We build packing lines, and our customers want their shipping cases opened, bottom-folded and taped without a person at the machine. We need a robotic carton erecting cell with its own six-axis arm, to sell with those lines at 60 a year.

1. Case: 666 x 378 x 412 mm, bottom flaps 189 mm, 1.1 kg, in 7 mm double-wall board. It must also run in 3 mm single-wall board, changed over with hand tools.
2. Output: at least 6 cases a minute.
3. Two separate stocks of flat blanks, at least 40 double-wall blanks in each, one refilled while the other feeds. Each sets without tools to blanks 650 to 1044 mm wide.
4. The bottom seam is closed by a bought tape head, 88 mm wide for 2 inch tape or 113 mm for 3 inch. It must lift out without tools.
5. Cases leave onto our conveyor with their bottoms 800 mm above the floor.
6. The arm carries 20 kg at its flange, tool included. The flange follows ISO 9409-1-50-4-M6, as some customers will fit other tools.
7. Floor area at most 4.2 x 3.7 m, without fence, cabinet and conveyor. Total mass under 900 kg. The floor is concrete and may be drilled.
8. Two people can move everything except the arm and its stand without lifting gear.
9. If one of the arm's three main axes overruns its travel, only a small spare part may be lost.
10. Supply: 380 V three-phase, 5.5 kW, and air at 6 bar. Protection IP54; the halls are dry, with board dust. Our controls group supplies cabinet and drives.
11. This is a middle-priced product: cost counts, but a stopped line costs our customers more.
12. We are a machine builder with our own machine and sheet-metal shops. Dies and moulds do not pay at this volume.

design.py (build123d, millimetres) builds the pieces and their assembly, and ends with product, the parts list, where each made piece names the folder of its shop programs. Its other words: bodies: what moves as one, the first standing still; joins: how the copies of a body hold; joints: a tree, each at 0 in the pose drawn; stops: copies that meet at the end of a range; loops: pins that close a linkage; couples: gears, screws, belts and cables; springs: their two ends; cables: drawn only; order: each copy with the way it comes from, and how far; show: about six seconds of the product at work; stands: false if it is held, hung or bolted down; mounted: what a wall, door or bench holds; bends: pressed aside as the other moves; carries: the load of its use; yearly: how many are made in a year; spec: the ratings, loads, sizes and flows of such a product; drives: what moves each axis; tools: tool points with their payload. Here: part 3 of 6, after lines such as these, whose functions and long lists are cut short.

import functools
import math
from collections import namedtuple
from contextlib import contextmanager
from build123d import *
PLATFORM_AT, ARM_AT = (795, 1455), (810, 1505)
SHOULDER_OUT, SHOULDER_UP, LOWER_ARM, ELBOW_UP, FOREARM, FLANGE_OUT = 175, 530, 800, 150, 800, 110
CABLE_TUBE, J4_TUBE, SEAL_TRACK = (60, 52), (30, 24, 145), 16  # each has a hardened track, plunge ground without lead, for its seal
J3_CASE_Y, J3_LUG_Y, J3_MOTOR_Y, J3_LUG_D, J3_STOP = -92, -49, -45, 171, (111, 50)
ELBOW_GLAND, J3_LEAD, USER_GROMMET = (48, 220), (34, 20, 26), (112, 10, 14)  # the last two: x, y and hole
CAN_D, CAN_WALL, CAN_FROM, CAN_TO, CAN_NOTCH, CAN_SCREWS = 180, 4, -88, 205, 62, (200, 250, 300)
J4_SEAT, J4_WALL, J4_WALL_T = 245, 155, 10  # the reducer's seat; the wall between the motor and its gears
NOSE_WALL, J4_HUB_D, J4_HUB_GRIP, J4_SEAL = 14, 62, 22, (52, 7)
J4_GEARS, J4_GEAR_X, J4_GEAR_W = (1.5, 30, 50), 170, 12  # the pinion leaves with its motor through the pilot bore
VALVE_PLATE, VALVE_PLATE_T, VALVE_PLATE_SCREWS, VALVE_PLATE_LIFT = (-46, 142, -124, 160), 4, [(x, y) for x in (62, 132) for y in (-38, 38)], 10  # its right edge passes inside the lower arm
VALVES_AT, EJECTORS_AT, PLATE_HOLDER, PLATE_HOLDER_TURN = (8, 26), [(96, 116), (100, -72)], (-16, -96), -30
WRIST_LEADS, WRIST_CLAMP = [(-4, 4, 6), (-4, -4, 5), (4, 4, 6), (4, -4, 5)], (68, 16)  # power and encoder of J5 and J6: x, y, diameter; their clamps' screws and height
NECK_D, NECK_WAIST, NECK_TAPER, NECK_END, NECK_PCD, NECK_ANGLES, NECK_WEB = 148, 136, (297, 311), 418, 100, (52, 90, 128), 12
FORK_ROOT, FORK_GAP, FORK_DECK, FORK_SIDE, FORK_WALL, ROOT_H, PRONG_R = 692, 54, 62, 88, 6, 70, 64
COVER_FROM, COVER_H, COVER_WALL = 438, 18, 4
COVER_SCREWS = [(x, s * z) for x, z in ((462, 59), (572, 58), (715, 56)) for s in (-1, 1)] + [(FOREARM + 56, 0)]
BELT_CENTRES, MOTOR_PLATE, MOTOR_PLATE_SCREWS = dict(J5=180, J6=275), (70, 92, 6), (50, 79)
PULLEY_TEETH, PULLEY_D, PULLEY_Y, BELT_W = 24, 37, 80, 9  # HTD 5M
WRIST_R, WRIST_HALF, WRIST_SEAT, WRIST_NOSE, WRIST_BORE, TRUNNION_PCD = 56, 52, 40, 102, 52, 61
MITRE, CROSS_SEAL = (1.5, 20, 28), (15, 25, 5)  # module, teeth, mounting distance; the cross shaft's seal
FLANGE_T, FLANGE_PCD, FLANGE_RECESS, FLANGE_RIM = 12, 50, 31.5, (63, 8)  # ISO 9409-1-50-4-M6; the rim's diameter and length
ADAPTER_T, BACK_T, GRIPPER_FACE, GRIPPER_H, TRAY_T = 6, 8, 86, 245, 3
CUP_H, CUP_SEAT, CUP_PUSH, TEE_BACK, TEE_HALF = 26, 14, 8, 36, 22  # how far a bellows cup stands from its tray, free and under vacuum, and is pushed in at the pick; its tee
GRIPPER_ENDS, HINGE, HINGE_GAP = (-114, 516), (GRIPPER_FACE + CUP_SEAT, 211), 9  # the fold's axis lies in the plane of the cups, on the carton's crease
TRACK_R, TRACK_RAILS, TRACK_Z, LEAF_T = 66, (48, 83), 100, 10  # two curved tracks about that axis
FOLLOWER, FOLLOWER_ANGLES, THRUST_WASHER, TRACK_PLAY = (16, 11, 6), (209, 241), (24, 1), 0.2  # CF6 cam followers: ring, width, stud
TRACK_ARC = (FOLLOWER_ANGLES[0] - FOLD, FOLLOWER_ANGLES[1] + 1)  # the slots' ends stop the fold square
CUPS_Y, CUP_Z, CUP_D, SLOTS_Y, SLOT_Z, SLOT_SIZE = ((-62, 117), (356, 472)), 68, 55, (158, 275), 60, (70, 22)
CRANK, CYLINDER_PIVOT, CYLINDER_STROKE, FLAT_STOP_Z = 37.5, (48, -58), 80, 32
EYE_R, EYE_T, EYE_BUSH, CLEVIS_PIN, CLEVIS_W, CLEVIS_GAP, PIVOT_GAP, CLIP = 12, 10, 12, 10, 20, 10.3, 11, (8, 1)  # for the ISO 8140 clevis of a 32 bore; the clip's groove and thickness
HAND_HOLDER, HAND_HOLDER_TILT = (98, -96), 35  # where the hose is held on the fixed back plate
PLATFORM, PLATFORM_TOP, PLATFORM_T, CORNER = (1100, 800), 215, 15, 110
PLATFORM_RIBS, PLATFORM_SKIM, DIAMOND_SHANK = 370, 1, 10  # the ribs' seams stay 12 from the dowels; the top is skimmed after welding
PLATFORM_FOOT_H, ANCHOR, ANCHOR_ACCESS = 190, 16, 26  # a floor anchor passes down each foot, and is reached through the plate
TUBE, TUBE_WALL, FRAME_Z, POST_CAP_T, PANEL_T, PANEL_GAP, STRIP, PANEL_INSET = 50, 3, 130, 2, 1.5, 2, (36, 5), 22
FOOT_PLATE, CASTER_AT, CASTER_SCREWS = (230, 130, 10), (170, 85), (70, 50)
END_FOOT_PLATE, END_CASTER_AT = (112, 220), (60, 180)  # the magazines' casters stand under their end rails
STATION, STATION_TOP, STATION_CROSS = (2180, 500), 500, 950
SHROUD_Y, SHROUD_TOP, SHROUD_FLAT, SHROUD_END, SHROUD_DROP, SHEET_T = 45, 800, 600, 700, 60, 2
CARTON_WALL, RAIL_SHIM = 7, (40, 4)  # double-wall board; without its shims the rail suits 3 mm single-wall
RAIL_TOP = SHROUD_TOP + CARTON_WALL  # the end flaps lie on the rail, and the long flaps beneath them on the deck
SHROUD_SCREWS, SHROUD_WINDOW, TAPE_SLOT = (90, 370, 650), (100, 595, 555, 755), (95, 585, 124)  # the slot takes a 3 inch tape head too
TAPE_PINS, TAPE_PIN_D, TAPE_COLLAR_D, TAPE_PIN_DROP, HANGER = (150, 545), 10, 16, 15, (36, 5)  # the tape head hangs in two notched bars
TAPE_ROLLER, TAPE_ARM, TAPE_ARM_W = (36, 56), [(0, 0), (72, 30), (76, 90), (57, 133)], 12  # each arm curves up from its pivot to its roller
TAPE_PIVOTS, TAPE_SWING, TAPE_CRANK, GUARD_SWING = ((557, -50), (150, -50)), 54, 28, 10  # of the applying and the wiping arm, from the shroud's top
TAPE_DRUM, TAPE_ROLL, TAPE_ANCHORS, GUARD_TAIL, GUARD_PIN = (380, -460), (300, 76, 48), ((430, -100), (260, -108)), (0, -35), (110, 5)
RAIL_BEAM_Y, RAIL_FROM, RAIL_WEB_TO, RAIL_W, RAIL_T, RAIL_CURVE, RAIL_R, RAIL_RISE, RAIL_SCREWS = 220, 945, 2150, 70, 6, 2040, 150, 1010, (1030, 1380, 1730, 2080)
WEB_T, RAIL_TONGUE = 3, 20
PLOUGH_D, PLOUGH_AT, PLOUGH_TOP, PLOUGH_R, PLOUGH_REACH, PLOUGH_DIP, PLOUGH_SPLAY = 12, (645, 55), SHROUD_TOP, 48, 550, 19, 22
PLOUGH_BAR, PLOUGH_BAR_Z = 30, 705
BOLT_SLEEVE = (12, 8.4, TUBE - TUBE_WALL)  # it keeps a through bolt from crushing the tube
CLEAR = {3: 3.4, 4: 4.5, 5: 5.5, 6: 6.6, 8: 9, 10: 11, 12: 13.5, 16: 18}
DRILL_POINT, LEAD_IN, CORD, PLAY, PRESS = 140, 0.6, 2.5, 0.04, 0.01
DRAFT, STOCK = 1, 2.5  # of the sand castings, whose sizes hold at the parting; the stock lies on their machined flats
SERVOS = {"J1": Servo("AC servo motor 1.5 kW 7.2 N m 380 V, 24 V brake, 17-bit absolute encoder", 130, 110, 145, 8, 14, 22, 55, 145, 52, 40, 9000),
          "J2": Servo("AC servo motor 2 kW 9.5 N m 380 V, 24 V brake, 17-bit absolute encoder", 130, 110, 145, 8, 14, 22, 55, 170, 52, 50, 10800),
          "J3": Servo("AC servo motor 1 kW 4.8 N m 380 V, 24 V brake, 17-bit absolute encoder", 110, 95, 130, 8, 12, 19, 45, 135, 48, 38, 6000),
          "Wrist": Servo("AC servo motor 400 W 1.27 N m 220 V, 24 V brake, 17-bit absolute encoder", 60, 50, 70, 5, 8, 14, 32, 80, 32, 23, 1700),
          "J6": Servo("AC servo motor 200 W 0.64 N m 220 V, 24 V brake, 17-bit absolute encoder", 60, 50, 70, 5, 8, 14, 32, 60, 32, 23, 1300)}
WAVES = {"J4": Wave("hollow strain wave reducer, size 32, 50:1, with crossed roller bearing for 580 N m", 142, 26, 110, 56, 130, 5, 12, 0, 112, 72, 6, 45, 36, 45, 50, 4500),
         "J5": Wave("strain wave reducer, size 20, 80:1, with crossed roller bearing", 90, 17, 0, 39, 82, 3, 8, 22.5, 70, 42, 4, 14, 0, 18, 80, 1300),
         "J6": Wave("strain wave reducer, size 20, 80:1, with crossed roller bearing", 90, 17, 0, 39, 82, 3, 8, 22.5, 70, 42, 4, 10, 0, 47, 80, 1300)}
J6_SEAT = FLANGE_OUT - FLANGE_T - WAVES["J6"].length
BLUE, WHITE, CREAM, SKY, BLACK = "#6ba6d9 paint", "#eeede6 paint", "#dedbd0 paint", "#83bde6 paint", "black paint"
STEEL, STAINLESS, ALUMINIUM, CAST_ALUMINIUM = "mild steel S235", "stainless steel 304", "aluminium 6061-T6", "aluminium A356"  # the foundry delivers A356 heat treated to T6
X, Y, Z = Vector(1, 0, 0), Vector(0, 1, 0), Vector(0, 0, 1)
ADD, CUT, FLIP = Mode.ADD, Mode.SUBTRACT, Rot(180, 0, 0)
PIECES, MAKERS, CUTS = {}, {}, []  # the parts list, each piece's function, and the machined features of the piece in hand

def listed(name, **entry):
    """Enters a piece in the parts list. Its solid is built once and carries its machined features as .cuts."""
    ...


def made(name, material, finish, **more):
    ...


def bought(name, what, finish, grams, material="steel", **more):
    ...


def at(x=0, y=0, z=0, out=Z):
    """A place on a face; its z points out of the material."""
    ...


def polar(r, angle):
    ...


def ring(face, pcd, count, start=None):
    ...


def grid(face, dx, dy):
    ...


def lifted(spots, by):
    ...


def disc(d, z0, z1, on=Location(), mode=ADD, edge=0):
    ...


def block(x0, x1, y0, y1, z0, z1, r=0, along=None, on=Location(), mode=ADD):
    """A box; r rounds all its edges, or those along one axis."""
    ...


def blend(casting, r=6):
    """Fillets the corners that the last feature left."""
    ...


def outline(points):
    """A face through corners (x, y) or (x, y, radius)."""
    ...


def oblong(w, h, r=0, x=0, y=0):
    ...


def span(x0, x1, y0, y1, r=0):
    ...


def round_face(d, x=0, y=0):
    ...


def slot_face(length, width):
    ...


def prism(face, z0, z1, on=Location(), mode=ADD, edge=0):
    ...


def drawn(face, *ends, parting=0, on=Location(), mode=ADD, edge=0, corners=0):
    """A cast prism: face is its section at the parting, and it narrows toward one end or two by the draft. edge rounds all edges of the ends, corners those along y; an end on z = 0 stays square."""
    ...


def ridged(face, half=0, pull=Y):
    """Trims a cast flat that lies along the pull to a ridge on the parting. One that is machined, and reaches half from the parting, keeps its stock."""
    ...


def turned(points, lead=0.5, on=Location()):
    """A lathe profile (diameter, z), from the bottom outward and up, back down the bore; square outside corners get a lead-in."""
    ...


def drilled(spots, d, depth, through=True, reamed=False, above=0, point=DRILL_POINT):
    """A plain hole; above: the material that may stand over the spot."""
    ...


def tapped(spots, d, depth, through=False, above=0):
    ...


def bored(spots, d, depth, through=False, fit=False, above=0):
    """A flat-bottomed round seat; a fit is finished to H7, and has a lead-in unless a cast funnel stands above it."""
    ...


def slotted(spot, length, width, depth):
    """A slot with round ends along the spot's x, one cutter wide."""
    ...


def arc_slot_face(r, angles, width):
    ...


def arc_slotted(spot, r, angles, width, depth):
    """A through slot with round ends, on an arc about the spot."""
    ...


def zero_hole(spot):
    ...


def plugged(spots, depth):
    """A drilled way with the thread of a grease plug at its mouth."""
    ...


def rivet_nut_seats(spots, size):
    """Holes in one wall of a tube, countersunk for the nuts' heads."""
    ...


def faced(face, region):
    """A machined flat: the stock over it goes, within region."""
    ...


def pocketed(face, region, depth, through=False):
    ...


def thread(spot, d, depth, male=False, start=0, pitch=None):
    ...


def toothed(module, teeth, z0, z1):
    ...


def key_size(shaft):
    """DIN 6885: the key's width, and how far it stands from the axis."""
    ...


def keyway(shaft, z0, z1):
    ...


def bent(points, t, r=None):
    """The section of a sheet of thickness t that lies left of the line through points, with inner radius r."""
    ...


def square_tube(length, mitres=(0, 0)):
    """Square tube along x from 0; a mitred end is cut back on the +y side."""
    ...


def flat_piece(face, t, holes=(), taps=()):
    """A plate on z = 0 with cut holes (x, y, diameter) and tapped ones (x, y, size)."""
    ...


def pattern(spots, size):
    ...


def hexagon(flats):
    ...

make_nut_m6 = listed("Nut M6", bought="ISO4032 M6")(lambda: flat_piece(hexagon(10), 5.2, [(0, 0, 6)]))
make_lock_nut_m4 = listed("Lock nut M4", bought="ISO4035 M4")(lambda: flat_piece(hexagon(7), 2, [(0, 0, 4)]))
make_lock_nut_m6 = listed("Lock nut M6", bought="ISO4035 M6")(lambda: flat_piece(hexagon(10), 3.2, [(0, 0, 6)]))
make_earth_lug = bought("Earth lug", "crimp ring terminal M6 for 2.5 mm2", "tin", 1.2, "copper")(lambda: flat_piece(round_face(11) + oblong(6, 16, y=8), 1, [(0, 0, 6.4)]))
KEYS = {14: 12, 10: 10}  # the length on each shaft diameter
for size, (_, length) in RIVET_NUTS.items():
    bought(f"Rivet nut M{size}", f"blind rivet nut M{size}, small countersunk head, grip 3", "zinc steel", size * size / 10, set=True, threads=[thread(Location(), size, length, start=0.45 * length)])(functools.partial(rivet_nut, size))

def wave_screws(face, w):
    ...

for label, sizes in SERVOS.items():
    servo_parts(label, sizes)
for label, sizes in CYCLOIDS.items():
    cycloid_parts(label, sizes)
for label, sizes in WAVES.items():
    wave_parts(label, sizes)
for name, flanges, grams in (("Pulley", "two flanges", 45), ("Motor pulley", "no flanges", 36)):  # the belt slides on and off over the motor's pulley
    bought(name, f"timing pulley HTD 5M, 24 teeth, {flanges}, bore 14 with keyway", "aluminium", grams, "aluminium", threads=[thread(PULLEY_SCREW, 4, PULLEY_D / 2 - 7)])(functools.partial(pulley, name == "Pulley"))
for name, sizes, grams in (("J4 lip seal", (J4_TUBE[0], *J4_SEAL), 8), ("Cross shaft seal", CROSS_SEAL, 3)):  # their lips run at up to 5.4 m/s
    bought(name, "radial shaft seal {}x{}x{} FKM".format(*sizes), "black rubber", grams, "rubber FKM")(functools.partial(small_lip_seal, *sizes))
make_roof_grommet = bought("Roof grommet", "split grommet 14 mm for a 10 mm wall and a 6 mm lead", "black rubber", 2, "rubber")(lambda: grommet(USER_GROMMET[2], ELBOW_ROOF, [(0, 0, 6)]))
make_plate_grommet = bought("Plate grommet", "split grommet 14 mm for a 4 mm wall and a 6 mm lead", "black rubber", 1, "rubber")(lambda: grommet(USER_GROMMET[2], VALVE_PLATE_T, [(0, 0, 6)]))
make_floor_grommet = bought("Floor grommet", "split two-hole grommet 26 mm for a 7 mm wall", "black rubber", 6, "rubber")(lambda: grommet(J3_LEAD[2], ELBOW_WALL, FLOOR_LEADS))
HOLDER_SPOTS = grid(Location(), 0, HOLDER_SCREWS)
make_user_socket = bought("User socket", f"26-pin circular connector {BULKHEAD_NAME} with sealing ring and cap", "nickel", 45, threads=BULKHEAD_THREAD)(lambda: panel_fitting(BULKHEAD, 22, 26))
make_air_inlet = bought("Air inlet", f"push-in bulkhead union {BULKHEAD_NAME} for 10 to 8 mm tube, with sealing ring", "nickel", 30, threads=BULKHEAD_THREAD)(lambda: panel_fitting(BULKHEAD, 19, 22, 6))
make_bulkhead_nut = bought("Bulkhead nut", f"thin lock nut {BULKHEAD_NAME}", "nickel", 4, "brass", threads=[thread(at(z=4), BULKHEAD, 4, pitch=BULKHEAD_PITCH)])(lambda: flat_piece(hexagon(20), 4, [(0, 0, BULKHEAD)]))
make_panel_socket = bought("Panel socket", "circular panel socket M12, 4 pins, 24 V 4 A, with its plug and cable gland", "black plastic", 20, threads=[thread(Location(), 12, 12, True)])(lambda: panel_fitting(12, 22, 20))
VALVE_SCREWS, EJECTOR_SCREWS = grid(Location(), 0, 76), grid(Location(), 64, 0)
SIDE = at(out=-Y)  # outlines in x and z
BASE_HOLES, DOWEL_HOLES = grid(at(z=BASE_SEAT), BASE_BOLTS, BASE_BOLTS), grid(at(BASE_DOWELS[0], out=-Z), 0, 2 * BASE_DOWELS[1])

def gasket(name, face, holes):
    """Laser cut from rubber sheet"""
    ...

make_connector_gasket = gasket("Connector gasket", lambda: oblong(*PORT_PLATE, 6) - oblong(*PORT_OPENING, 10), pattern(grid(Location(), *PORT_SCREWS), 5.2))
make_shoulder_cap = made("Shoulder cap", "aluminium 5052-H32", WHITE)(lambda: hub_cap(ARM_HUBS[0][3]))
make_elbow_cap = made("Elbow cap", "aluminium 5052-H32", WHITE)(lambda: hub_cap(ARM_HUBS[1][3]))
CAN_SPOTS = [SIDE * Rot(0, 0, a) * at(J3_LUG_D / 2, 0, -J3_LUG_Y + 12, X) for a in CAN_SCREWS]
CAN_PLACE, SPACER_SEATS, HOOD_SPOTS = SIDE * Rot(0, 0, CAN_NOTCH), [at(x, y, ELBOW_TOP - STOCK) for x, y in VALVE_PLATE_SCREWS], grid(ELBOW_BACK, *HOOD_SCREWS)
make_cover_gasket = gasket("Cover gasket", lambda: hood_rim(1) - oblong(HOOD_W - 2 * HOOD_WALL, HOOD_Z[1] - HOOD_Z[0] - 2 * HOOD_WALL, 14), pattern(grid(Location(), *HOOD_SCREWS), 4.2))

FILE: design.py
@made("Elbow can", ALUMINIUM, BLUE)
def make_elbow_can():
    """Along z, which is the elbow's -y, with its notch on +x."""
    with BuildPart() as can:
        prism(round_face(CAN_D) - round_face(CAN_D - 2 * CAN_WALL), -CAN_TO + 6, -CAN_FROM)
        CUTS.append(dict(kind="saw", axis="Z", start=-CAN_TO + 6, length=CAN_TO - 6 - CAN_FROM, section=dict(type="tube", d=CAN_D, wall=CAN_WALL)))
        pocketed(at(CAN_D / 2, 0, -J3_LUG_Y - 2, X), oblong(CAN_D + 2, J3_LUG_Y - CAN_FROM + 4, y=(J3_LUG_Y - CAN_FROM + 4) / 2), CAN_D / 2)
        drilled([CAN_PLACE.inverse() * spot * Pos(0, 0, (CAN_D - J3_LUG_D) / 2) for spot in CAN_SPOTS], CLEAR[4], CAN_WALL + 0.5)
        offset, start, end = polar(CAN_D / 2 - 2, math.degrees(math.acos(2 * J3_LEAD[0] / CAN_D)) - CAN_NOTCH)[1], -J3_LEAD[1] - 20, -J3_LUG_Y + 12
        slotted(at(CAN_D / 2, offset, (start + end) / 2, X) * Rot(0, 0, 90), end - start, 20, 24)  # it slides off past the motor's leads
    return can.part


@made("Can end", ALUMINIUM, BLUE)
def make_can_end():
    with BuildPart() as end:
        turned([(0, -6), (CAN_D - 7, -6), (CAN_D, -2.5), (CAN_D, 0), (CAN_D - 2 * CAN_WALL - 0.2, 0), (CAN_D - 2 * CAN_WALL - 0.2, 4), (0, 4)])
    return end.part


VALVES_PLACE, *EJECTOR_PLACES = (Pos(*spot) * Rot(0, 0, 90) for spot in (VALVES_AT, *EJECTORS_AT))
HOLDER_PLACE = Pos(*PLATE_HOLDER) * Rot(0, 0, PLATE_HOLDER_TURN)


@made("Valve plate", "aluminium 5052-H32", "aluminium")
def make_valve_plate():
    taps = [VALVES_PLACE * spot for spot in VALVE_SCREWS] + [where * spot for where in EJECTOR_PLACES for spot in EJECTOR_SCREWS] + [HOLDER_PLACE * spot for spot in HOLDER_SPOTS]
    rear, front, right, left = VALVE_PLATE
    face = outline([(rear, right, 10), (0, right, 10), (24, right + 10, 10), (front, right + 10, 10), (front, left, 10), (60, left, 10), (rear, 70, 10)])
    return flat_piece(face, VALVE_PLATE_T, [(x, y, CLEAR[6]) for x, y in VALVE_PLATE_SCREWS] + [USER_GROMMET], pattern(taps, 4))


J4_TRACK = (J4_WALL_T + 2, J4_WALL_T + 2 + SEAL_TRACK)


@made("J4 cable tube", "steel C45", "steel")
def make_j4_cable_tube():
    """Pressed into the elbow's wall up to its collar; the J4 gear's seal slides over the thinner end and runs on the track."""
    (outer, bore, length), (start, end) = J4_TUBE, J4_TRACK
    with BuildPart() as tube:
        turned([(bore + 3, -3), (outer + 8, -3), (outer + 8, 0), (outer + 2.05, 0), (outer + 2.05, J4_WALL_T), (outer + 1, start), (outer, start), (outer, end), (outer - 1, end + 2), (outer - 1, length - 2),
                (outer - 2, length), (bore + 2, length), (bore, length - 2), (bore, 0)])
    return tube.part


J4_HUB_END = J4_SEAT - WAVES["J4"].tail + J4_HUB_GRIP - J4_GEAR_X
J4_GEAR_SCREWS = [Rot(0, 0, a) * at(J4_HUB_D / 2, 0, J4_HUB_END - 10, X) for a in (120, 240)]


@made("J4 gear", "alloy steel 42CrMo4", "steel")
def make_j4_gear():
    """A key carries its torque, in retaining compound; two set screws hold it against the generator's shoulder."""
    module, _, teeth = J4_GEARS
    shaft = WAVES["J4"].shaft
    with BuildPart() as gear:
        turned([(J4_SEAL[0], 0), (module * (teeth + 2), 0), (module * (teeth + 2), J4_GEAR_W), (J4_HUB_D, J4_GEAR_W), (J4_HUB_D, J4_HUB_END), (shaft + 0.03, J4_HUB_END), (shaft + 0.03, J4_SEAL[1]), J4_SEAL])
        toothed(module, teeth, 0, J4_GEAR_W)
        keyway(shaft, J4_SEAL[1], J4_HUB_END)
        tapped(J4_GEAR_SCREWS, 5, 9, through=True)
    return gear.part


@made("J4 pinion", "alloy steel 42CrMo4", "steel")
def make_j4_pinion():
    module, teeth, _ = J4_GEARS
    shaft = SERVOS["Wrist"].shaft
    with BuildPart() as pinion:
        turned([(shaft + 0.03, -1), (module * (teeth + 2), -1), (module * (teeth + 2), J4_GEAR_W - 1), (30, J4_GEAR_W - 1), (30, 19), (shaft + 0.03, 19)])
        toothed(module, teeth, -1, J4_GEAR_W - 1)
        keyway(shaft, -1, 19)
        tapped(at(-15, 0, 14.5, -X), 4, 9, through=True)
    return pinion.part


# ---------------------------------------------------------------- forearm
J4_OUT = J4_SEAT + WAVES["J4"].length


def neck_screws(face):
    return [face * Pos(*polar(NECK_PCD / 2, s * a)) for a in NECK_ANGLES for s in (-1, 1)]


NECK_DOWEL = Pos(NECK_PCD / 2, 0)

@made("Forearm neck", ALUMINIUM, BLUE)
def make_forearm_neck():
    w = WAVES["J4"]
    rim, heads = J4_SEAT + w.thick + 1.5, J4_SEAT + w.thick + w.screw + 1.5  # its skirt covers the reducer's screws
    with BuildPart() as neck:
        turned([(w.flange - 1, rim), (NECK_D, rim), (NECK_D, NECK_TAPER[0]), (NECK_WAIST + 2, NECK_TAPER[1]), (NECK_WAIST + 2, NECK_END - 8), (NECK_WAIST - 0.18, NECK_END - 6), (NECK_WAIST - 0.18, NECK_END),
                (86, NECK_END), (86, J4_OUT + NECK_WEB), (44, J4_OUT + NECK_WEB), (44, J4_OUT), (w.output, J4_OUT), (w.output, J4_OUT - 3), (w.output + 14, J4_OUT - 3), (w.output + 14, heads), (w.flange - 1, heads)], 0.8)
        drilled(ring(at(z=J4_OUT, out=-Z), w.out_pcd, 8), CLEAR[w.out_screw], NECK_WEB)
        tapped(neck_screws(at(z=NECK_END)), 6, 15)
        drilled(at(z=NECK_END) * NECK_DOWEL, 6, 10.5, through=False, reamed=True)
        zero_hole(at(NECK_D / 2, 0, NECK_TAPER[0] - 8, X))
    return neck.part


def fork_outline(start, inset):
    r, h = PRONG_R - inset, ROOT_H - inset
    return outline([(start, -h, 22 - inset), (FOREARM + r, -r + 1, r - 2), (FOREARM + r, r - 1, r - 2), (start, h, 22 - inset)])


def prong(side, x, y, z=0):
    """A place on the outside of the J5 prong (side 1) or the J6 prong (-1)."""
    return at(x, side * y, z, Y * side)


BELT_SIDES = dict(J5=1, J6=-1)
FORK_BACK, FORK_PLUGS, FORK_CLAMP = at(NECK_END - 3, out=-X), neck_screws(at(FORK_ROOT, out=X)), at(NECK_END, out=-X)


@functools.cache
def forearm_body():
    """The outside as cast, parted on y = 0."""
    rim, floor = FORK_SIDE + 3, FORK_DECK - 2
    with BuildPart() as pocket:
        drawn(fork_outline(COVER_FROM + 8, FORK_WALL + 1), floor, parting=rim + 1)
        drawn(round_face(2 * PRONG_R, FOREARM) + span(FOREARM - 42, FOREARM - 10, -PRONG_R, PRONG_R), 74, parting=floor - 1, mode=CUT)
        drawn(round_face(16), rim + 2, parting=floor - 1, on=[Pos(x, z) for x, z in COVER_SCREWS], mode=CUT)
    with BuildPart() as forearm:
        drawn(fork_outline(NECK_END + 1, -1.5), -rim, rim, on=SIDE, edge=8)
        disc(NECK_WAIST + 12, -24, 12, FORK_BACK, edge=3)
        blend(forearm)
        ridged(FORK_BACK, NECK_WAIST / 2)
        with Locations(SIDE, FLIP * SIDE):
            add(pocket.part, mode=CUT)
        for label, side in BELT_SIDES.items():
            drawn(oblong(*MOTOR_PLATE[:2], 6), STOCK, parting=-4, on=prong(side, FOREARM - BELT_CENTRES[label], FORK_DECK))
    return forearm.part


@functools.cache
def forearm_room():
    with BuildPart() as room:
        block(NECK_END + 12, FORK_ROOT - FORK_WALL, -FORK_GAP, FORK_GAP, -59, 59, 8, Axis.X)
        for centres in BELT_CENTRES.values():
            drawn(oblong(82.5, 68.5, 7, FOREARM - centres - 5), 8 - FORK_SIDE, FORK_SIDE - 8, on=SIDE)  # the motors' windows
        disc(56, -20, 45, FORK_BACK)
    return room.part


def fork_gap():
    with BuildPart() as gap:
        block(FORK_ROOT, FOREARM + 100, -FORK_GAP, FORK_GAP, -100, 100, 16, Axis.Z)
    return gap.part


@made("Forearm", CAST_ALUMINIUM, WHITE)
def make_forearm():
    w = WAVES["J5"]
    with BuildPart() as forearm:
        add(forearm_body())
        add([forearm_room(), fork_gap()], mode=CUT)
        faced(FORK_BACK, round_face(NECK_WAIST + 14))
        bored(FORK_BACK, NECK_WAIST, 3, fit=True)
        drilled(neck_screws(at(NECK_END, out=-X)), CLEAR[6], 12)
        drilled(at(NECK_END, NECK_PCD / 2, 0, -X), 6, 12, reamed=True)  # the neck's dowel lines the screw holes up
        tapped(grid(FORK_CLAMP, WRIST_CLAMP[0], 0), 4, 8)
        drilled(FORK_PLUGS, 11, FORK_WALL)  # for the driver
        zero_hole(at(FOREARM, FORK_DECK + 4, PRONG_R))
        for label, side in BELT_SIDES.items():
            pad = prong(side, FOREARM - BELT_CENTRES[label], FORK_DECK)
            faced(prong(side, 0, FORK_SIDE), fork_outline(NECK_END, -1))
            tapped([prong(side, x, FORK_SIDE, z) for x, z in COVER_SCREWS], 4, 10)
            faced(pad, oblong(MOTOR_PLATE[0] + 1, MOTOR_PLATE[1] + 1))
            tapped(grid(pad, *MOTOR_PLATE_SCREWS), 5, FORK_DECK - FORK_GAP, through=True)
            bored(prong(side, FOREARM, 74), w.flange - PRESS * (side < 0), 74 - FORK_DECK, fit=True)
            bored(prong(side, FOREARM, FORK_DECK), w.output + (2 if side > 0 else 14), FORK_DECK - FORK_GAP, through=True)
        tapped(wave_screws(prong(1, FOREARM, FORK_DECK), w), w.screw, FORK_DECK - FORK_GAP, through=True)
    return forearm.part


def cover_body():
    """The outside as cast, parted on its rim."""
    with BuildPart() as cover:
        drawn(fork_outline(COVER_FROM - 0.5, 0.5), COVER_H, parting=-30, edge=11)
        split(bisect_by=Plane.XY.offset(-STOCK))
    return cover.part


def cover_room():
    with BuildPart() as room:
        drawn(fork_outline(COVER_FROM + COVER_WALL + 0.5, COVER_WALL + 1.5), COVER_H - COVER_WALL, parting=-30, edge=7)
        drawn(round_face(13.5), -5, parting=COVER_H, on=[Pos(x, z) for x, z in COVER_SCREWS], mode=CUT)
        split(bisect_by=Plane.XY.offset(-STOCK))
    return room.part


@made("Prong cover", CAST_ALUMINIUM, WHITE)
def make_prong_cover():
    with BuildPart() as cover:
        add(cover_body())
        add(cover_room(), mode=CUT)
        faced(at(out=-Z), fork_outline(COVER_FROM - 1, 0))
        bored([at(x, z, COVER_H) for x, z in COVER_SCREWS], 8, COVER_H - 8)
        drilled([at(x, z, 8) for x, z in COVER_SCREWS], CLEAR[4], 8)
    return cover.part


def prong_gasket_face():
    return fork_outline(COVER_FROM, 1) - (fork_outline(COVER_FROM + 8, FORK_WALL + 1) - [round_face(13, x, z) for x, z in COVER_SCREWS])


make_prong_gasket = gasket("Prong gasket", prong_gasket_face, [(x, z, 4.2) for x, z in COVER_SCREWS])


@made("Wrist motor plate", STEEL, "zinc steel")
def make_wrist_motor_plate():
    m = SERVOS["Wrist"]
    slots = [spot * oblong(11, 6, 2.9) for spot in grid(Location(), *MOTOR_PLATE_SCREWS)]  # to tension the belt
    with BuildPart() as plate:
        add(flat_piece(oblong(*MOTOR_PLATE[:2], 6) - slots, MOTOR_PLATE[2], taps=pattern(ring(Location(), m.pcd, 4), m.screw)))
        bored(FLIP, m.pilot, MOTOR_PLATE[2], through=True, fit=True)
    return plate.part


# ---------------------------------------------------------------- wrist
WRIST_PLUGS = [at(z=s * WRIST_R, out=Z * s) for s in (-1, 1)]


WRIST_FACES = [(prong(1, 0, WRIST_HALF), 2 * WRIST_R), (prong(-1, 0, WRIST_HALF), 2 * WRIST_R), (at(J6_SEAT + WAVES["J6"].thick, out=X), WRIST_NOSE)]


def wrist_body():
    """The outside as cast, parted on z = 0."""
    with BuildPart() as wrist:
        disc(2 * WRIST_R, -WRIST_HALF - 4, WRIST_HALF + 4, SIDE, edge=10)
        disc(WRIST_NOSE, 0, FLANGE_OUT, at(out=X))
        for face, d in WRIST_FACES:
            ridged(face, d / 2, Z)
    return wrist.part


@made("Wrist housing", CAST_ALUMINIUM, WHITE)
def make_wrist_housing():
    w, nose = WAVES["J6"], WRIST_FACES[-1][0]
    with BuildPart() as wrist:
        add(wrist_body())
        for face, d in WRIST_FACES:
            faced(face, round_face(d + 2))
        for side in (1, -1):
            bored(prong(side, 0, WRIST_HALF), w.output, WRIST_HALF - WRIST_SEAT, fit=True)
        bored(prong(-1, 0, WRIST_SEAT), WRIST_BORE, 2 * WRIST_SEAT - 8, fit=True)
        tapped(ring(prong(-1, 0, WRIST_SEAT), TRUNNION_PCD, 6), 4, 11)
        drilled(ring(prong(1, 0, WRIST_SEAT), w.out_pcd, 8), CLEAR[w.out_screw], 8)
        bored(nose, w.flange, w.thick, fit=True)
        bored(at(J6_SEAT, out=X), 40, J6_SEAT - 14)
        tapped(wave_screws(at(J6_SEAT, out=X), w), w.screw, 10)
        plugged(WRIST_PLUGS, WRIST_R - WRIST_BORE / 2 + 1)  # grease inlet and outlet of the mitre gears
        zero_hole(at(0, WRIST_SEAT - 10, WRIST_R))
        zero_hole(at(J6_SEAT - 8, 0, WRIST_NOSE / 2))
    return wrist.part


TRUNNION_IN, TRUNNION_FLANGE, CROSS_SEAL_BACK = WRIST_SEAT - 7, FORK_DECK + 14, WRIST_SEAT + CROSS_SEAL[2] + 2


@made("Trunnion", "steel C45", "blackened steel")
def make_trunnion():
    """The J5 reducer locates the wrist; the bearing on this side floats on its journal, 1 clear of the flange. A seal behind its inner bearing keeps the gears' grease from the belt."""
    with BuildPart() as trunnion:
        seat, journal = 28 - PRESS, 70 - PLAY / 2
        turned([(seat, TRUNNION_IN), (WRIST_BORE - PLAY, TRUNNION_IN), (WRIST_BORE - PLAY, WRIST_SEAT), (journal, WRIST_SEAT), (journal, FORK_DECK + 11), (76, FORK_DECK + 11), (76, TRUNNION_FLANGE),
                (38, TRUNNION_FLANGE), (38, PULLEY_Y), (seat, PULLEY_Y), (seat, PULLEY_Y - 7), (23, PULLEY_Y - 7), (23, CROSS_SEAL_BACK), (CROSS_SEAL[1], CROSS_SEAL_BACK), (CROSS_SEAL[1], WRIST_SEAT), (seat, WRIST_SEAT)])
        drilled(ring(at(z=TRUNNION_FLANGE), TRUNNION_PCD, 6), CLEAR[4], TRUNNION_FLANGE - WRIST_SEAT)
    return trunnion.part


CROSS_KEYS = {10: MITRE[2] - 7.5, 14: PULLEY_Y + 8}  # shaft diameter: middle of the key


@made("Cross shaft", "steel C45", "steel")
def make_cross_shaft():
    """Hardened and plunge ground where the bearings sit and the seal runs."""
    with BuildPart() as shaft:
        turned([(0, 14), (9.97, 14), (9.97, MITRE[2]), (18.5, MITRE[2]), (18.5, TRUNNION_IN), (15 + PRESS, TRUNNION_IN), (15 + PRESS, PULLEY_Y - 0.2), (13.97, PULLEY_Y - 0.2), (13.97, PULLEY_Y + 16), (0, PULLEY_Y + 16)], 0.4)
        for d, z in CROSS_KEYS.items():
            wide, to = key_size(d)
            slotted(at(d / 2, 0, z, X) * Rot(0, 0, 90), KEYS[d], wide, d / 2 + wide - to)
    return shaft.part


@made("Tool flange", "steel C45", "blackened steel")
def make_tool_flange():
    w, top, (rim, long) = WAVES["J6"], at(z=FLANGE_T), FLANGE_RIM
    with BuildPart() as flange:
        turned([(0, 0), (w.output, 0), (w.output, -3), (76, -3), (76, FLANGE_T - long), (rim, FLANGE_T - long), (rim, FLANGE_T), (FLANGE_RECESS, FLANGE_T), (FLANGE_RECESS, FLANGE_T - 6), (0, FLANGE_T - 6)])
        bored(ring(top, w.out_pcd, 8), 8, 5)
        drilled(ring(at(z=FLANGE_T - 5), w.out_pcd, 8), CLEAR[w.out_screw], FLANGE_T - 5)
        tapped(ring(top, FLANGE_PCD, 4), 6, FLANGE_T, through=True)
        drilled(top * Pos(FLANGE_PCD / 2, 0), 6, FLANGE_T, reamed=True)
        zero_hole(at(0, rim / 2, FLANGE_T - long / 2, Y))
    return flange.part


# ---------------------------------------------------------------- gripper
BACK_IN = ADAPTER_T + BACK_T
HALVES = [(GRIPPER_ENDS[0], 1), (GRIPPER_ENDS[1], -1)]  # outer end, and the way to the hinge
LEAF_FEET, CRANK_FEET, LUG_FEET = (24, 58), (22, 48), (-14, 14)  # screws, from the hinge or the pivot
HAND_HOLDER_PLACE = Pos(*HAND_HOLDER) * Rot(0, 0, HAND_HOLDER_TILT) * FLIP  # on the back plate's outside
LEAF_Z = (TRACK_Z, TRACK_Z - TRACK_PLAY - THRUST_WASHER[1] - LEAF_T)  # the inner faces of the tracks and of the leaves


@made("Gripper adapter", ALUMINIUM, "aluminium")
def make_gripper_adapter():
    with BuildPart() as adapter:
        turned([(20, -4), (FLANGE_RECESS - PLAY, -4), (FLANGE_RECESS - PLAY, 0), (76, 0), (76, ADAPTER_T), (20, ADAPTER_T)])
        drilled(ring(at(z=ADAPTER_T), FLANGE_PCD, 4), CLEAR[6], ADAPTER_T)
        drilled(at(FLANGE_PCD / 2, 0, ADAPTER_T), 6, ADAPTER_T, reamed=True)
    return adapter.part


def back_screws(half):
    """Where the tracks or the leaves, and the cylinder's lug or the crank, are screwed on: (y, z)."""
    way = HALVES[half][1]
    leaves = [(HINGE[1] - way * d, s * (LEAF_Z[half] + LEAF_T / 2)) for d in LEAF_FEET for s in (-1, 1)]
    return {"hinge": leaves, "eye": [(HINGE[1] + d, 0) for d in CRANK_FEET] if half else [(CYLINDER_PIVOT[1] + d, 0) for d in LUG_FEET]}


def tray_screws(half):
    """On the back plate's edges, in its own coordinates."""
    end, way = HALVES[half]
    return [at(y, s * (GRIPPER_H / 2 - TRAY_T), BACK_T / 2, Y * s) for y in (end + way * 40, HINGE[1] - way * 90) for s in (-1, 1)]


FLAT_STOP = at(HINGE[1] + 7, FLAT_STOP_Z, BACK_T / 2, -X)  # in the swing plate's edge


def back_plate(half):
    end, way = HALVES[half]
    y0, y1 = end + way * (TRAY_T + 0.3), HINGE[1] - way * 2
    slots = [oblong(*SLOT_SIZE, SLOT_SIZE[1] / 2 - 0.1, SLOTS_Y[half], s * SLOT_Z) for s in (-1, 1)] + [oblong(14, 16, 2, HINGE[1], FLAT_STOP_Z)] * half
    holes = [] if half else pattern(ring(Location(), FLANGE_PCD, 4), CLEAR[6])
    with BuildPart() as plate:
        add(flat_piece(oblong(abs(y1 - y0), GRIPPER_H - 2 * TRAY_T, 1, (y0 + y1) / 2) - slots, BACK_T, holes))
        drilled([at(y, z, BACK_T) for spots in back_screws(half).values() for y, z in spots], CLEAR[5], BACK_T)
        tapped(tray_screws(half), 4, 10)
        if half:
            tapped(FLAT_STOP, 4, 14)
            drilled(grid(at(CUPS_Y[half][1], 0, BACK_T), 0, 2 * CUP_Z), 6, BACK_T)
        else:
            drilled(at(FLANGE_PCD / 2, 0, BACK_T), 6, BACK_T, reamed=True)
            tapped([HAND_HOLDER_PLACE * spot for spot in HOLDER_SPOTS], 4, BACK_T, through=True)
    return plate.part


def cup_tray(half):
    (end, way), t, h, top = HALVES[half], TRAY_T, GRIPPER_H / 2, GRIPPER_FACE - ADAPTER_T
    span = lambda a, b: sorted((end + way * a, b))
    inner = HINGE[1] - way * HINGE_GAP
    with BuildPart() as tray:
        prism(bent([(h, 0), (h, top), (-h, top), (-h, 0)], t), *span(2 * t, inner), at(out=X))
        prism(bent([(end, 0), (end, top), (end + way * 20, top)][::-way], t), -h + 2 * t, h - 2 * t, SIDE)
        block(*span(0, end + way * 2 * t), h - t, h, 0, top - 3 * t, on=[Location(), Pos(0, t - 2 * h)])
        block(*span(0, end + way * t), -h + t + 0.5, h - t - 0.5, 0, top - 3 * t)
        disc(12.5, top - t, top, [Pos(y, s * CUP_Z) for y in CUPS_Y[half] for s in (-1, 1)], CUT)
        disc(CLEAR[4], 0, t, tray_screws(half), CUT)
    return tray.part


make_fixed_back_plate = made("Fixed back plate", ALUMINIUM, "aluminium")(lambda: back_plate(0))
make_swing_back_plate = made("Swing back plate", ALUMINIUM, "aluminium")(lambda: back_plate(1))
make_fixed_cup_tray = made("Fixed cup tray", "aluminium 5052-H32", "#cfd0d0 paint")(lambda: cup_tray(0))
make_swing_cup_tray = made("Swing cup tray", "aluminium 5052-H32", "#cfd0d0 paint")(lambda: cup_tray(1))


HINGE_FOOT, HINGE_FRONT, FOLLOWERS = BACK_IN - HINGE[0], -CUP_SEAT - TRAY_T - 1, [polar(TRACK_R, angle) for angle in FOLLOWER_ANGLES]  # from the fold's axis


def hinge_foot(way):
    """The milled edge that stands on a back plate."""
    faced(at(HINGE_FOOT, 0, LEAF_T / 2, -X), oblong(160, LEAF_T + 2))
    tapped([at(HINGE_FOOT, way * y, LEAF_T / 2, -X) for y in LEAF_FEET], 5, 10)


@made("Hinge track", "wear steel 450 HB", "blackened steel")
def make_hinge_track():
    """About the fold's axis, inside the trays. The plate is hard as sold, for the followers in the slot and for the stop at its end"""
    inner, outer = TRACK_RAILS
    with BuildPart() as track:
        disc(2 * outer, 0, LEAF_T)
        block(HINGE_FOOT, HINGE_FRONT, -outer, -11, 0, LEAF_T)
        disc(2 * inner, 0, LEAF_T, mode=CUT)
        block(HINGE_FRONT, outer, -outer, outer, 0, LEAF_T, mode=CUT)
        arc_slotted(at(z=LEAF_T), TRACK_R, TRACK_ARC, FOLLOWER[0] + TRACK_PLAY, LEAF_T)
        hinge_foot(-1)
    return track.part


@made("Hinge leaf", ALUMINIUM, "aluminium")
def make_hinge_leaf():
    """From the swing plate to two followers in a track"""
    with BuildPart() as leaf:
        prism(outline([(HINGE_FOOT, 11), (-71, -39, 12), (-33, -77, 12), (HINGE_FRONT, -61, 12), (-45, -14, 20), (-62, 72, 8), (HINGE_FOOT, 72)]), 0, LEAF_T)
        drilled([at(x, y, LEAF_T) for x, y in FOLLOWERS], FOLLOWER[2], LEAF_T, reamed=True)
        hinge_foot(1)
    return leaf.part


def eye_plate(foot, feet, knees):
    """A plate with its eye at the origin. foot: the two ends of the edge that is screwed down, at -x; knees: corners on the way from each to the eye."""
    a, b = [foot[0], *knees[0]], [foot[1], *knees[1]]
    touch = lambda p, s: polar(EYE_R, math.degrees(math.atan2(p[1], p[0]) + s * math.acos(EYE_R / math.hypot(*p[:2]))))
    with BuildPart() as plate:
        prism(outline([*a, touch(a[-1], 1), (0, 0), touch(b[-1], -1), *b[::-1]]), 0, EYE_T)
        disc(2 * EYE_R, 0, EYE_T)
        drilled(at(z=EYE_T), EYE_BUSH, EYE_T, reamed=True)
        tapped([at(foot[0][0], y, EYE_T / 2, -X) for y in feet], 5, 10)
    return plate.part


@made("Hinge crank", ALUMINIUM, "aluminium")
def make_hinge_crank():
    x = BACK_IN - HINGE[0] + CRANK
    return eye_plate([(x, CRANK + 10), (x, CRANK + 60)], [CRANK + d for d in CRANK_FEET], ([(x + 12, CRANK - 4, 10)], [(x + 24, CRANK + 60, 8), (x + 48, CRANK, 20)]))


@made("Cylinder lug", ALUMINIUM, "aluminium")
def make_cylinder_lug():
    x = BACK_IN - CYLINDER_PIVOT[0]
    return eye_plate([(x, -24), (x, 24)], LUG_FEET, ([(x + 19, -24, 4)], [(x + 15, 24, 4)]))


CLEVIS_GRIP = CLEVIS_W + 0.2


@made("Clevis pin", "stainless steel 420", "steel")
def make_clevis_pin():
    """Centred; hardened and ground, with grooves for DIN 6799 clips."""
    d, z, groove = CLEVIS_PIN - PLAY, CLEVIS_GRIP / 2, CLIP[1] + 0.05
    with BuildPart() as pin:
        turned([(0, -z - 3), (d, -z - 3), (d, z + 3), (0, z + 3)], 0.4)
        for low in (z, -z - groove):
            prism(round_face(d + 1) - round_face(CLIP[0]), low, low + groove, mode=CUT)
            CUTS.append(dict(kind="groove", d=CLIP[0], z0=low, z1=low + groove))
    return pin.part


def cup_tees(half):
    """A half's four tees in the order of their tube, on the back plate; the tube runs along each one's x."""
    (near, far), out = sorted(CUPS_Y[half], key=lambda cup: abs(cup - HINGE[1])), -HALVES[half][1]
    rows = ((near, -CUP_Z, -10 * half), (far, -CUP_Z, 45), (far, CUP_Z, 135), (near, CUP_Z, 180 + 10 * half))
    return [Pos(y, z, GRIPPER_FACE - ADAPTER_T - TEE_BACK) * Rot(0, 0, 90 - out * (90 - turn)) for y, z, turn in rows]


# ---------------------------------------------------------------- platform
PLATE_Z = PLATFORM_TOP - PLATFORM_T
PLATFORM_CORNERS = grid(Location(), PLATFORM[0] - CORNER, PLATFORM[1] - CORNER)
ON_PLATFORM = Pos(ARM_AT[0] - PLATFORM_AT[0], ARM_AT[1] - PLATFORM_AT[1]) * Rot(0, 0, -90)


def tube(name, length, mitres=(0, 0), finish=CREAM, nuts=(), holes=(), sleeves=()):
    """A sawn frame member; rivet nuts (spots, size) sit in one wall, holes (spot, diameter) go through both, and a bolt's sleeve passes one wall and bears on the other."""
    def build():
        with BuildPart() as member:
            square_tube(length, mitres)
            for spots, size in nuts:
                rivet_nut_seats(spots, size)
            for spot, d in holes:
                drilled(spot, d, TUBE)
            for spot in sleeves:
                drilled(spot, BOLT_SLEEVE[0] + 0.5, TUBE_WALL)
                drilled(spot * Pos(0, 0, -TUBE) * FLIP, CLEAR[8], TUBE_WALL)
        return member.part
    return made(name, STEEL, finish)(build)


@made("Platform plate", STEEL, SKY)
def make_platform_plate():
    """After the frame is welded under it, its top is skimmed flat, and the base's dowel holes and threads are cut in a jig."""
    with BuildPart() as plate:
        add(flat_piece(oblong(*PLATFORM, 5), PLATFORM_T, taps=pattern([ON_PLATFORM * spot for spot in BASE_HOLES], 16)))
        faced(at(z=PLATFORM_T), oblong(*PLATFORM))
        drilled(lifted(PLATFORM_CORNERS, PLATFORM_T), ANCHOR_ACCESS, PLATFORM_T)
        for spot, d in zip(DOWEL_HOLES, (12, DIAMOND_SHANK)):
            drilled(ON_PLATFORM * spot * FLIP * Pos(0, 0, PLATFORM_T), d, PLATFORM_T, reamed=True)
    return plate.part


@made("Platform corner", STEEL, SKY)
def make_platform_corner():
    with BuildPart() as corner:
        block(-CORNER / 2, CORNER / 2, -CORNER / 2, CORNER / 2, 0, TUBE)
        CUTS.append(dict(kind="saw", start=-CORNER / 2, length=CORNER, centre=(0, 0, TUBE / 2), section=dict(type="rect", w=CORNER, h=TUBE)))
        tapped(at(z=TUBE), 36, TUBE, through=True)
    return corner.part


make_platform_long_tube = tube("Platform long tube", PLATFORM[0] - 2 * CORNER, finish=SKY)
make_platform_short_tube = tube("Platform short tube", PLATFORM[1] - 2 * CORNER, finish=SKY)
make_platform_rib = tube("Platform rib", PLATFORM[1] - 2 * TUBE, finish=SKY)


@bought("Platform foot", "hollow levelling screw M36x3, bored 18 for a through anchor M16", "#4f86b4 paint", 1850, threads=[thread(at(z=PLATFORM_FOOT_H), 36, PLATFORM_FOOT_H - 40, True)])
def make_platform_foot():
    with BuildPart() as foot:
        turned([(0, 0), (64, 0), (76, 3.5), (76, 32.5), (64, 36), (36, 36), (36, PLATFORM_FOOT_H), (0, PLATFORM_FOOT_H)], 1.5)
        prism(round_face(80) - hexagon(65), 0, 36, mode=CUT)
        disc(CLEAR[ANCHOR], 0, PLATFORM_FOOT_H, mode=CUT)
    return foot.part


@bought("Anchor plug", "push-in rubber blanking plug for a 26 mm hole, NBR", "#83bde6 rubber", 2, "rubber NBR")
def make_anchor_plug():
    with BuildPart() as plug:
        turned([(ANCHOR_ACCESS - 3, -6), (ANCHOR_ACCESS + 1, -6), (ANCHOR_ACCESS + 1, 0), (ANCHOR_ACCESS + 4, 0), (ANCHOR_ACCESS + 2, 0.6), (0, 0.6), (0, -1), (ANCHOR_ACCESS - 3, -1)], 0.3)
    return plug.part


@bought("Lock nut M36", "thin nut M36x3", "blackened steel", 150, threads=[thread(at(z=14), 36, 14)])
def make_lock_nut_m36():
    return flat_piece(hexagon(55), 14, [(0, 0, 36)])


# ---------------------------------------------------------------- what the three frames share
FOOT_Z = FRAME_Z - FOOT_PLATE[2]
CASTER = "swivel caster 85 mm with plate, 120 kg"


@made("Foot plate", STEEL, CREAM)
def make_foot_plate():
    length, width, t = FOOT_PLATE
    face = outline([(1, 1, 5), (length, 1, 5), (length, width, 10), (110, width, 10), (1, 60, 5)])
    return flat_piece(face, t, taps=[(TUBE / 2, TUBE / 2, 16), *pattern(grid(Pos(*CASTER_AT), *CASTER_SCREWS), 8)])


@made("Magazine foot plate", STEEL, CREAM)
def make_magazine_foot_plate():
    length, width = END_FOOT_PLATE
    face = outline([(1, 1, 5), (60, 1, 5), (length, 130, 10), (length, width, 10), (1, width, 5)])
    return flat_piece(face, FOOT_PLATE[2], taps=[(TUBE / 2, TUBE / 2, 16), *pattern(grid(Pos(*END_CASTER_AT), *CASTER_SCREWS), 8)])


make_post_cap = made("Post cap", STEEL, CREAM)(lambda: flat_piece(oblong(TUBE, TUBE, 2 * TUBE_WALL - 1), POST_CAP_T))


@bought("Levelling foot", "levelling foot M16x140, 75 mm pad", "chrome", 330, threads=[thread(at(z=165), 16, 125, True)])
def make_levelling_foot():
    with BuildPart() as foot:
        turned([(0, 0), (75, 0), (75, 6), (26, 22), (16, 26), (16, 165), (0, 165)], 1)
        prism(hexagon(19), 26, 38)
    return foot.part


@listed("Lock nut M16", bought="ISO4032 M16")
def make_lock_nut_m16():
    return flat_piece(hexagon(24), 14.8, [(0, 0, 16)])


@bought("Caster fork", CASTER, "zinc steel", 380)
def make_caster_fork():
    with BuildPart() as fork:
        block(-46, 46, -34, 34, -4, 0, 6, Axis.Z)
        disc(46, -22, -4)
        for y in (-20, 17):
            prism(outline([(-22, -18), (22, -18), (34, -82, 8), (8, -82, 8)]), y, y + 3, SIDE)
        disc(10, -22, 22, at(20, 0, -72, Y))
        disc(CLEAR[8], -4, 0, grid(Location(), *CASTER_SCREWS), CUT)
    return fork.part


@bought("Caster wheel", CASTER, "black rubber", 220, "plastic")
def make_caster_wheel():
    with BuildPart() as wheel:
        disc(85, -16, 16, at(20, 0, -72, Y), edge=7)
        disc(22, -17, 17, at(20, 0, -72, Y))
        disc(10, -17, 17, at(20, 0, -72, Y), CUT)
    return wheel.part


def panel_screws(width, high):
    return grid(Location(), width - 2 * PANEL_INSET, high - 2 * PANEL_INSET)


def panel(name, width, high, finish, holes=()):
    face = lambda: oblong(width - 2 * PANEL_GAP, high - 2 * PANEL_GAP, 2)
    return made(name, "steel DC01", finish)(lambda: flat_piece(face(), PANEL_T, pattern(panel_screws(width, high), CLEAR[5]) + list(holes)))


def panel_strip(name, high):
    return made(name, STEEL, CREAM)(lambda: flat_piece(oblong(STRIP[0], high - 1, 0, STRIP[0] / 2), STRIP[1], taps=[(PANEL_INSET, s * (high / 2 - PANEL_INSET), 5) for s in (-1, 1)]))


# ---------------------------------------------------------------- folding and taping station
STATION_BAY, STATION_H, STATION_MID = (STATION[0] - 3 * TUBE) / 2, STATION_TOP - FRAME_Z - 2 * TUBE, STATION[1] / 2
SHROUD_SPOTS = [at(x, y, STATION_TOP) for x in SHROUD_SCREWS for y in (TUBE / 2, STATION[1] - TUBE / 2)]
RAIL_SPOTS = [at(x, RAIL_BEAM_Y, STATION_TOP) for x in RAIL_SCREWS]
make_station_post = tube("Station post", STATION_TOP - FRAME_Z - POST_CAP_T)
make_station_bottom_rail = tube("Station bottom rail", STATION[0] - 2 * TUBE)
make_station_top_rail = tube("Station top rail", STATION[0] - 2 * TUBE, nuts=[([at(x - TUBE, 0, TUBE / 2) for x in SHROUD_SCREWS], 6)])
make_station_cross_rail = tube("Station cross rail", STATION[1] - 2 * TUBE)
make_station_mullion = tube("Station mullion", STATION_H)
make_station_beam = tube("Station beam", STATION[0] - STATION_CROSS - 1.5 * TUBE, nuts=[([at(x - STATION_CROSS - TUBE / 2, 0, TUBE / 2) for x in RAIL_SCREWS], 6)])
make_station_side_panel = panel("Station side panel", STATION_BAY, STATION_H, "#9fcdea paint")
make_station_end_panel = panel("Station end panel", STATION[1] - 2 * TUBE, STATION_H, CREAM)
make_station_strip = panel_strip("Station strip", STATION_H)
SHROUD_W, WALL_TOP = STATION[1] - 2 * SHROUD_Y - 2 * SHEET_T, SHROUD_TOP - 3 * SHEET_T
RAMP_ANGLE = math.degrees(math.atan2(SHROUD_DROP, SHROUD_END - SHROUD_FLAT))
RAMP_X, RAMP_L = SHROUD_FLAT + SHEET_T * math.sin(math.radians(RAMP_ANGLE)), 115  # its top edge is welded flush with the deck, so that the long flaps ride up without a step


def on_ramp(z):
    return RAMP_X + (SHROUD_TOP - z) / math.tan(math.radians(RAMP_ANGLE)), z

@made("Shroud", STAINLESS, "stainless steel")
def make_shroud():
    t, near, far = SHEET_T, SHROUD_Y + SHEET_T, STATION[1] - SHROUD_Y - SHEET_T
    x0, x1, z0, z1 = SHROUD_WINDOW
    with BuildPart() as shroud:
        prism(bent([(8, STATION_TOP), (near, STATION_TOP), (near, SHROUD_TOP - t), (far, SHROUD_TOP - t), (far, STATION_TOP), (STATION[1] - 8, STATION_TOP)], t), 0, SHROUD_END, at(out=X))
        prism(outline([(SHROUD_FLAT, SHROUD_TOP + 1), (SHROUD_FLAT, WALL_TOP), on_ramp(WALL_TOP), on_ramp(SHROUD_TOP - SHROUD_DROP), (SHROUD_END + 5, SHROUD_TOP + 1)]), -STATION[1], 0, SIDE, CUT)
        block(x0, x1, STATION_MID, STATION[1], z0, z1, 6, Axis.Y, mode=CUT)
        block(*TAPE_SLOT[:2], STATION_MID - TAPE_SLOT[2] / 2, STATION_MID + TAPE_SLOT[2] / 2, SHROUD_TOP - 5, SHROUD_TOP + 1, 4, Axis.Z, mode=CUT)
        disc(CLEAR[6], 0, t, SHROUD_SPOTS, CUT)
    return shroud.part


make_shroud_end = made("Shroud end", STAINLESS, "stainless steel")(lambda: flat_piece(oblong(SHROUD_W, SHROUD_TOP - STATION_TOP - SHEET_T, SHEET_T + 0.5), SHEET_T))
RAMP_HOLES = [((PLOUGH_AT[0] + 4 - RAMP_X) / math.cos(math.radians(RAMP_ANGLE)), s * (PLOUGH_AT[1] + 2), 32) for s in (-1, 1)]
make_shroud_ramp = made("Shroud ramp", STAINLESS, "stainless steel")(lambda: flat_piece(oblong(RAMP_L, SHROUD_W, 0, RAMP_L / 2), SHEET_T, RAMP_HOLES))
PLOUGH_SETS = [at(PLOUGH_BAR / 2, s * PLOUGH_AT[1], 0, X) for s in (-1, 1)]


@made("Tape head hanger", STAINLESS, "stainless steel")
def make_tape_head_hanger():
    """Its top edge on y = 0, flush with the deck. The head's pins drop into its notches, and lift out without tools"""
    (x0, x1, _), (high, t), half, floor = TAPE_SLOT, HANGER, TAPE_PIN_D / 2 + 0.25, -TAPE_PIN_DROP - TAPE_PIN_D / 2
    notch = outline([(-half - 4, 1), (-half, -6), (-half, floor, half - 0.25), (half, floor, half - 0.25), (half, -6), (half + 4, 1)])
    return flat_piece(oblong(x1 - x0 - 10, high, 2, (x0 + x1) / 2, -high / 2) - [Pos(x, 0) * notch for x in TAPE_PINS], t)


@made("Plough bar", STAINLESS, "stainless steel")
def make_plough_bar():
    """Between the shroud's walls; each plough is set in height and splay, and locked by a set screw"""
    half = PLOUGH_BAR / 2
    with BuildPart() as bar:
        block(-half, half, -SHROUD_W / 2, SHROUD_W / 2, -half, half)
        CUTS.append(dict(kind="saw", axis="Y", start=-SHROUD_W / 2, length=SHROUD_W, section=dict(type="rect", w=PLOUGH_BAR, h=PLOUGH_BAR)))
        drilled(grid(at(z=half), 0, 2 * PLOUGH_AT[1]), PLOUGH_D + 0.1, PLOUGH_BAR, reamed=True)
        tapped(PLOUGH_SETS, 8, half - 3, through=True)
    return bar.part


@made("Rail web", STAINLESS, "stainless steel")
def make_rail_web():
    foot = STATION_TOP + RAIL_SHIM[1]
    with BuildPart() as web:
        prism(bent([(RAIL_BEAM_Y - 20, foot), (STATION_MID + WEB_T / 2, foot), (STATION_MID + WEB_T / 2, RAIL_TOP - RAIL_T)], WEB_T), RAIL_FROM, RAIL_WEB_TO, at(out=X))
        disc(CLEAR[6], 0, WEB_T, lifted(RAIL_SPOTS, RAIL_SHIM[1]), CUT)
    return web.part


make_rail_shim = made("Rail shim", STAINLESS, "stainless steel")(lambda: flat_piece(oblong(RAIL_SHIM[0], RAIL_SHIM[0], 3), RAIL_SHIM[1], [(0, 0, CLEAR[6])]))


@made("Flap rail", STAINLESS, "stainless steel")
def make_flap_rail():
    x = RAIL_CURVE + RAIL_R + RAIL_T
    with BuildPart() as rail:
        prism(bent([(RAIL_FROM - RAIL_TONGUE, RAIL_TOP - RAIL_T), (x, RAIL_TOP - RAIL_T), (x, RAIL_RISE)], RAIL_T, RAIL_R), -STATION_MID - RAIL_W / 2, -STATION_MID + RAIL_W / 2, SIDE)
        fillet(rail.edges().filter_by(Axis.X).group_by(Axis.Z)[-1] + rail.edges().filter_by(Axis.Z).group_by(Axis.X)[0], 15)
    return rail.part


def bent_rod(d, first, angle, radius, second):
    """Along +x to the origin, then bent down."""
    with BuildPart() as rod:
        with BuildLine(Plane.XZ):
            Line((-first, 0), (0, 0))
            arc = JernArc((0, 0), (1, 0), radius, -angle)
            x, z = polar(radius, 90 - angle)
            PolarLine((x, z - radius), second, -angle)
        with BuildSketch(Plane.YZ.offset(-first)):
            Circle(d / 2)
        sweep()
    CUTS.append(dict(kind="rod", d=d, first=first, angle=angle, radius=radius, second=second))
    return rod.part


PLOUGH_BEND_Z = PLOUGH_TOP - PLOUGH_D / 2 - PLOUGH_R
make_plough = made("Plough", "stainless spring steel 301", "stainless steel")(lambda: bent_rod(PLOUGH_D, PLOUGH_BEND_Z - PLOUGH_BAR_Z + 30, 90 + PLOUGH_DIP, PLOUGH_R, PLOUGH_REACH))

TAPE_HEAD, TAPE_RED = "bottom tape head for 2 inch tape, with linked and sprung roller arms, guarded knife, brush, braked drum and a first roll", "#a81c24 paint"
APPLY_CRANK, WIPE_CRANK = polar(TAPE_CRANK, -90 - TAPE_SWING / 2), polar(TAPE_CRANK, 90 + TAPE_SWING / 2)
LINK_ENDS = [(x + u, z + v) for (x, z), (u, v) in zip(TAPE_PIVOTS, (APPLY_CRANK, WIPE_CRANK))]
APPLY_ARM, ARM_LAYER, LINK_LAYER, GUARD_LAYER, PLATE_LAYER = [(-x, z) for x, z in TAPE_ARM], (29, 33), (33.5, 36.5), (37.5, 40.5), (41, 44)  # from the head's middle outward


def strap(points, width, *layers):
    """Flat bar with round ends through points, in each layer (from, to)."""
    for a, b in zip(points, points[1:]):
        leg = Vector(b) - Vector(a)
        for layer in layers:
            prism(Pos(Vector(a) + leg / 2) * Rot(0, 0, math.degrees(math.atan2(leg.Y, leg.X))) * slot_face(leg.length + width, width), *layer)


def both(layer):
    return layer, (-layer[1], -layer[0])


@bought("Tape head frame", TAPE_HEAD, TAPE_RED, 2600)
def make_tape_head_frame():
    """In the plane of the arms: y up from the deck, z across. Two pins stop the applying arm, and one the knife guard. Collars on the four outer pins centre it between the hangers"""
    (inside, outside), reach, (x, y), lean = PLATE_LAYER, TAPE_SLOT[2] / 2 - 0.5, TAPE_DRUM, math.degrees(math.atan2(*APPLY_ARM[1][::-1]))
    with BuildPart() as frame:
        for layer in both(PLATE_LAYER):
            prism(outline([(102, -0.5, 4), (556, -0.5, 10), (578, -8, 4), (578, -66, 10), (560, -92, 10), (490, -92, 10), (455, -125, 10), (130, -125, 10), (102, -95, 10)]), *layer)
        prism(outline([(390, -100), (435, -100), (495, -290, 20), (x + 8, y - 30, 12), (x - 28, y - 6, 12), (450, -285, 10)]), -outside, -inside)
        disc(8, -inside, inside, [Pos(*p) for p in (*TAPE_PIVOTS, *TAPE_ANCHORS, (TAPE_PIVOTS[1][0], -9))])
        for d, end in ((TAPE_PIN_D, reach), (TAPE_COLLAR_D, reach - HANGER[1] - 0.5)):
            for side in both((outside, end)):
                disc(d, *side, [Pos(pin, -TAPE_PIN_DROP) for pin in TAPE_PINS])
        disc(8, -inside, -ARM_LAYER[0], [Pos(*TAPE_PIVOTS[0]) * Rot(0, 0, lean + turn) * Pos(45, s * (TAPE_ARM_W / 2 + 4)) for turn, s in ((0, -1), (TAPE_SWING, 1))])
        disc(6, -inside, -GUARD_LAYER[0], Pos(*TAPE_PIVOTS[1]) * Pos(*polar(*GUARD_PIN)))
        disc(TAPE_ROLL[1], -inside, TAPE_ROLL[2] / 2 + 2, Pos(x, y))
    return frame.part


@bought("Knife guard", TAPE_HEAD, TAPE_RED, 450)
def make_knife_guard():
    """Two cheeks on the wiping arm's pivot, and the cover of the knife between them. The carton presses it flush, and its spring lifts the knife through the tape behind the carton."""
    inside, (r, angle) = GUARD_LAYER[0], GUARD_PIN
    with BuildPart() as guard:
        for layer in both(GUARD_LAYER):
            prism(outline([(-12, -44, 8), (12, -44, 8), (30, -8, 10), (180, -8, 10), (284, 44, 4), (248, 77, 8), (196, 68, 20), (62, 57, 8), (-12, 8, 8)]), *layer)
        prism(outline([(172, 46), (244, 46), (244, 74, 4), (200, 67), (172, 62, 3)]), -inside, inside)
        disc(8, -inside, inside, Pos(*GUARD_TAIL))
        disc(8.1, -inside - 4, inside + 4, mode=CUT)
        prism(arc_slot_face(r, (angle, angle + GUARD_SWING), 6.1), -inside - 4, -inside, mode=CUT)
    return guard.part


def tape_arm(points, crank, layers):
    """On its pivot; the carton swings its roller down to the deck."""
    with BuildPart() as arm:
        strap(points, TAPE_ARM_W, *layers)
        strap([points[0], crank], TAPE_ARM_W, *layers)
        disc(18, -ARM_LAYER[1], ARM_LAYER[1])
        disc(8, -ARM_LAYER[0], ARM_LAYER[0], Pos(*points[-1]))
        disc(8, layers[-1][0], LINK_LAYER[1], Pos(*crank))
        disc(8.1, -ARM_LAYER[1], ARM_LAYER[1], mode=CUT)
    return arm.part


make_applying_arm = bought("Applying arm", TAPE_HEAD, "zinc steel", 320)(lambda: tape_arm(APPLY_ARM, APPLY_CRANK, both(ARM_LAYER)))
make_wiping_arm = bought("Wiping arm", TAPE_HEAD, "zinc steel", 220)(lambda: tape_arm(TAPE_ARM, WIPE_CRANK, [ARM_LAYER]))


@bought("Arm link", TAPE_HEAD, "zinc steel", 130)
def make_arm_link():
    """It takes the wiping arm down with the applying arm."""
    with BuildPart() as link:
        strap(LINK_ENDS, 14, LINK_LAYER)
        disc(8.1, *LINK_LAYER, [Pos(*end) for end in LINK_ENDS], CUT)
    return link.part
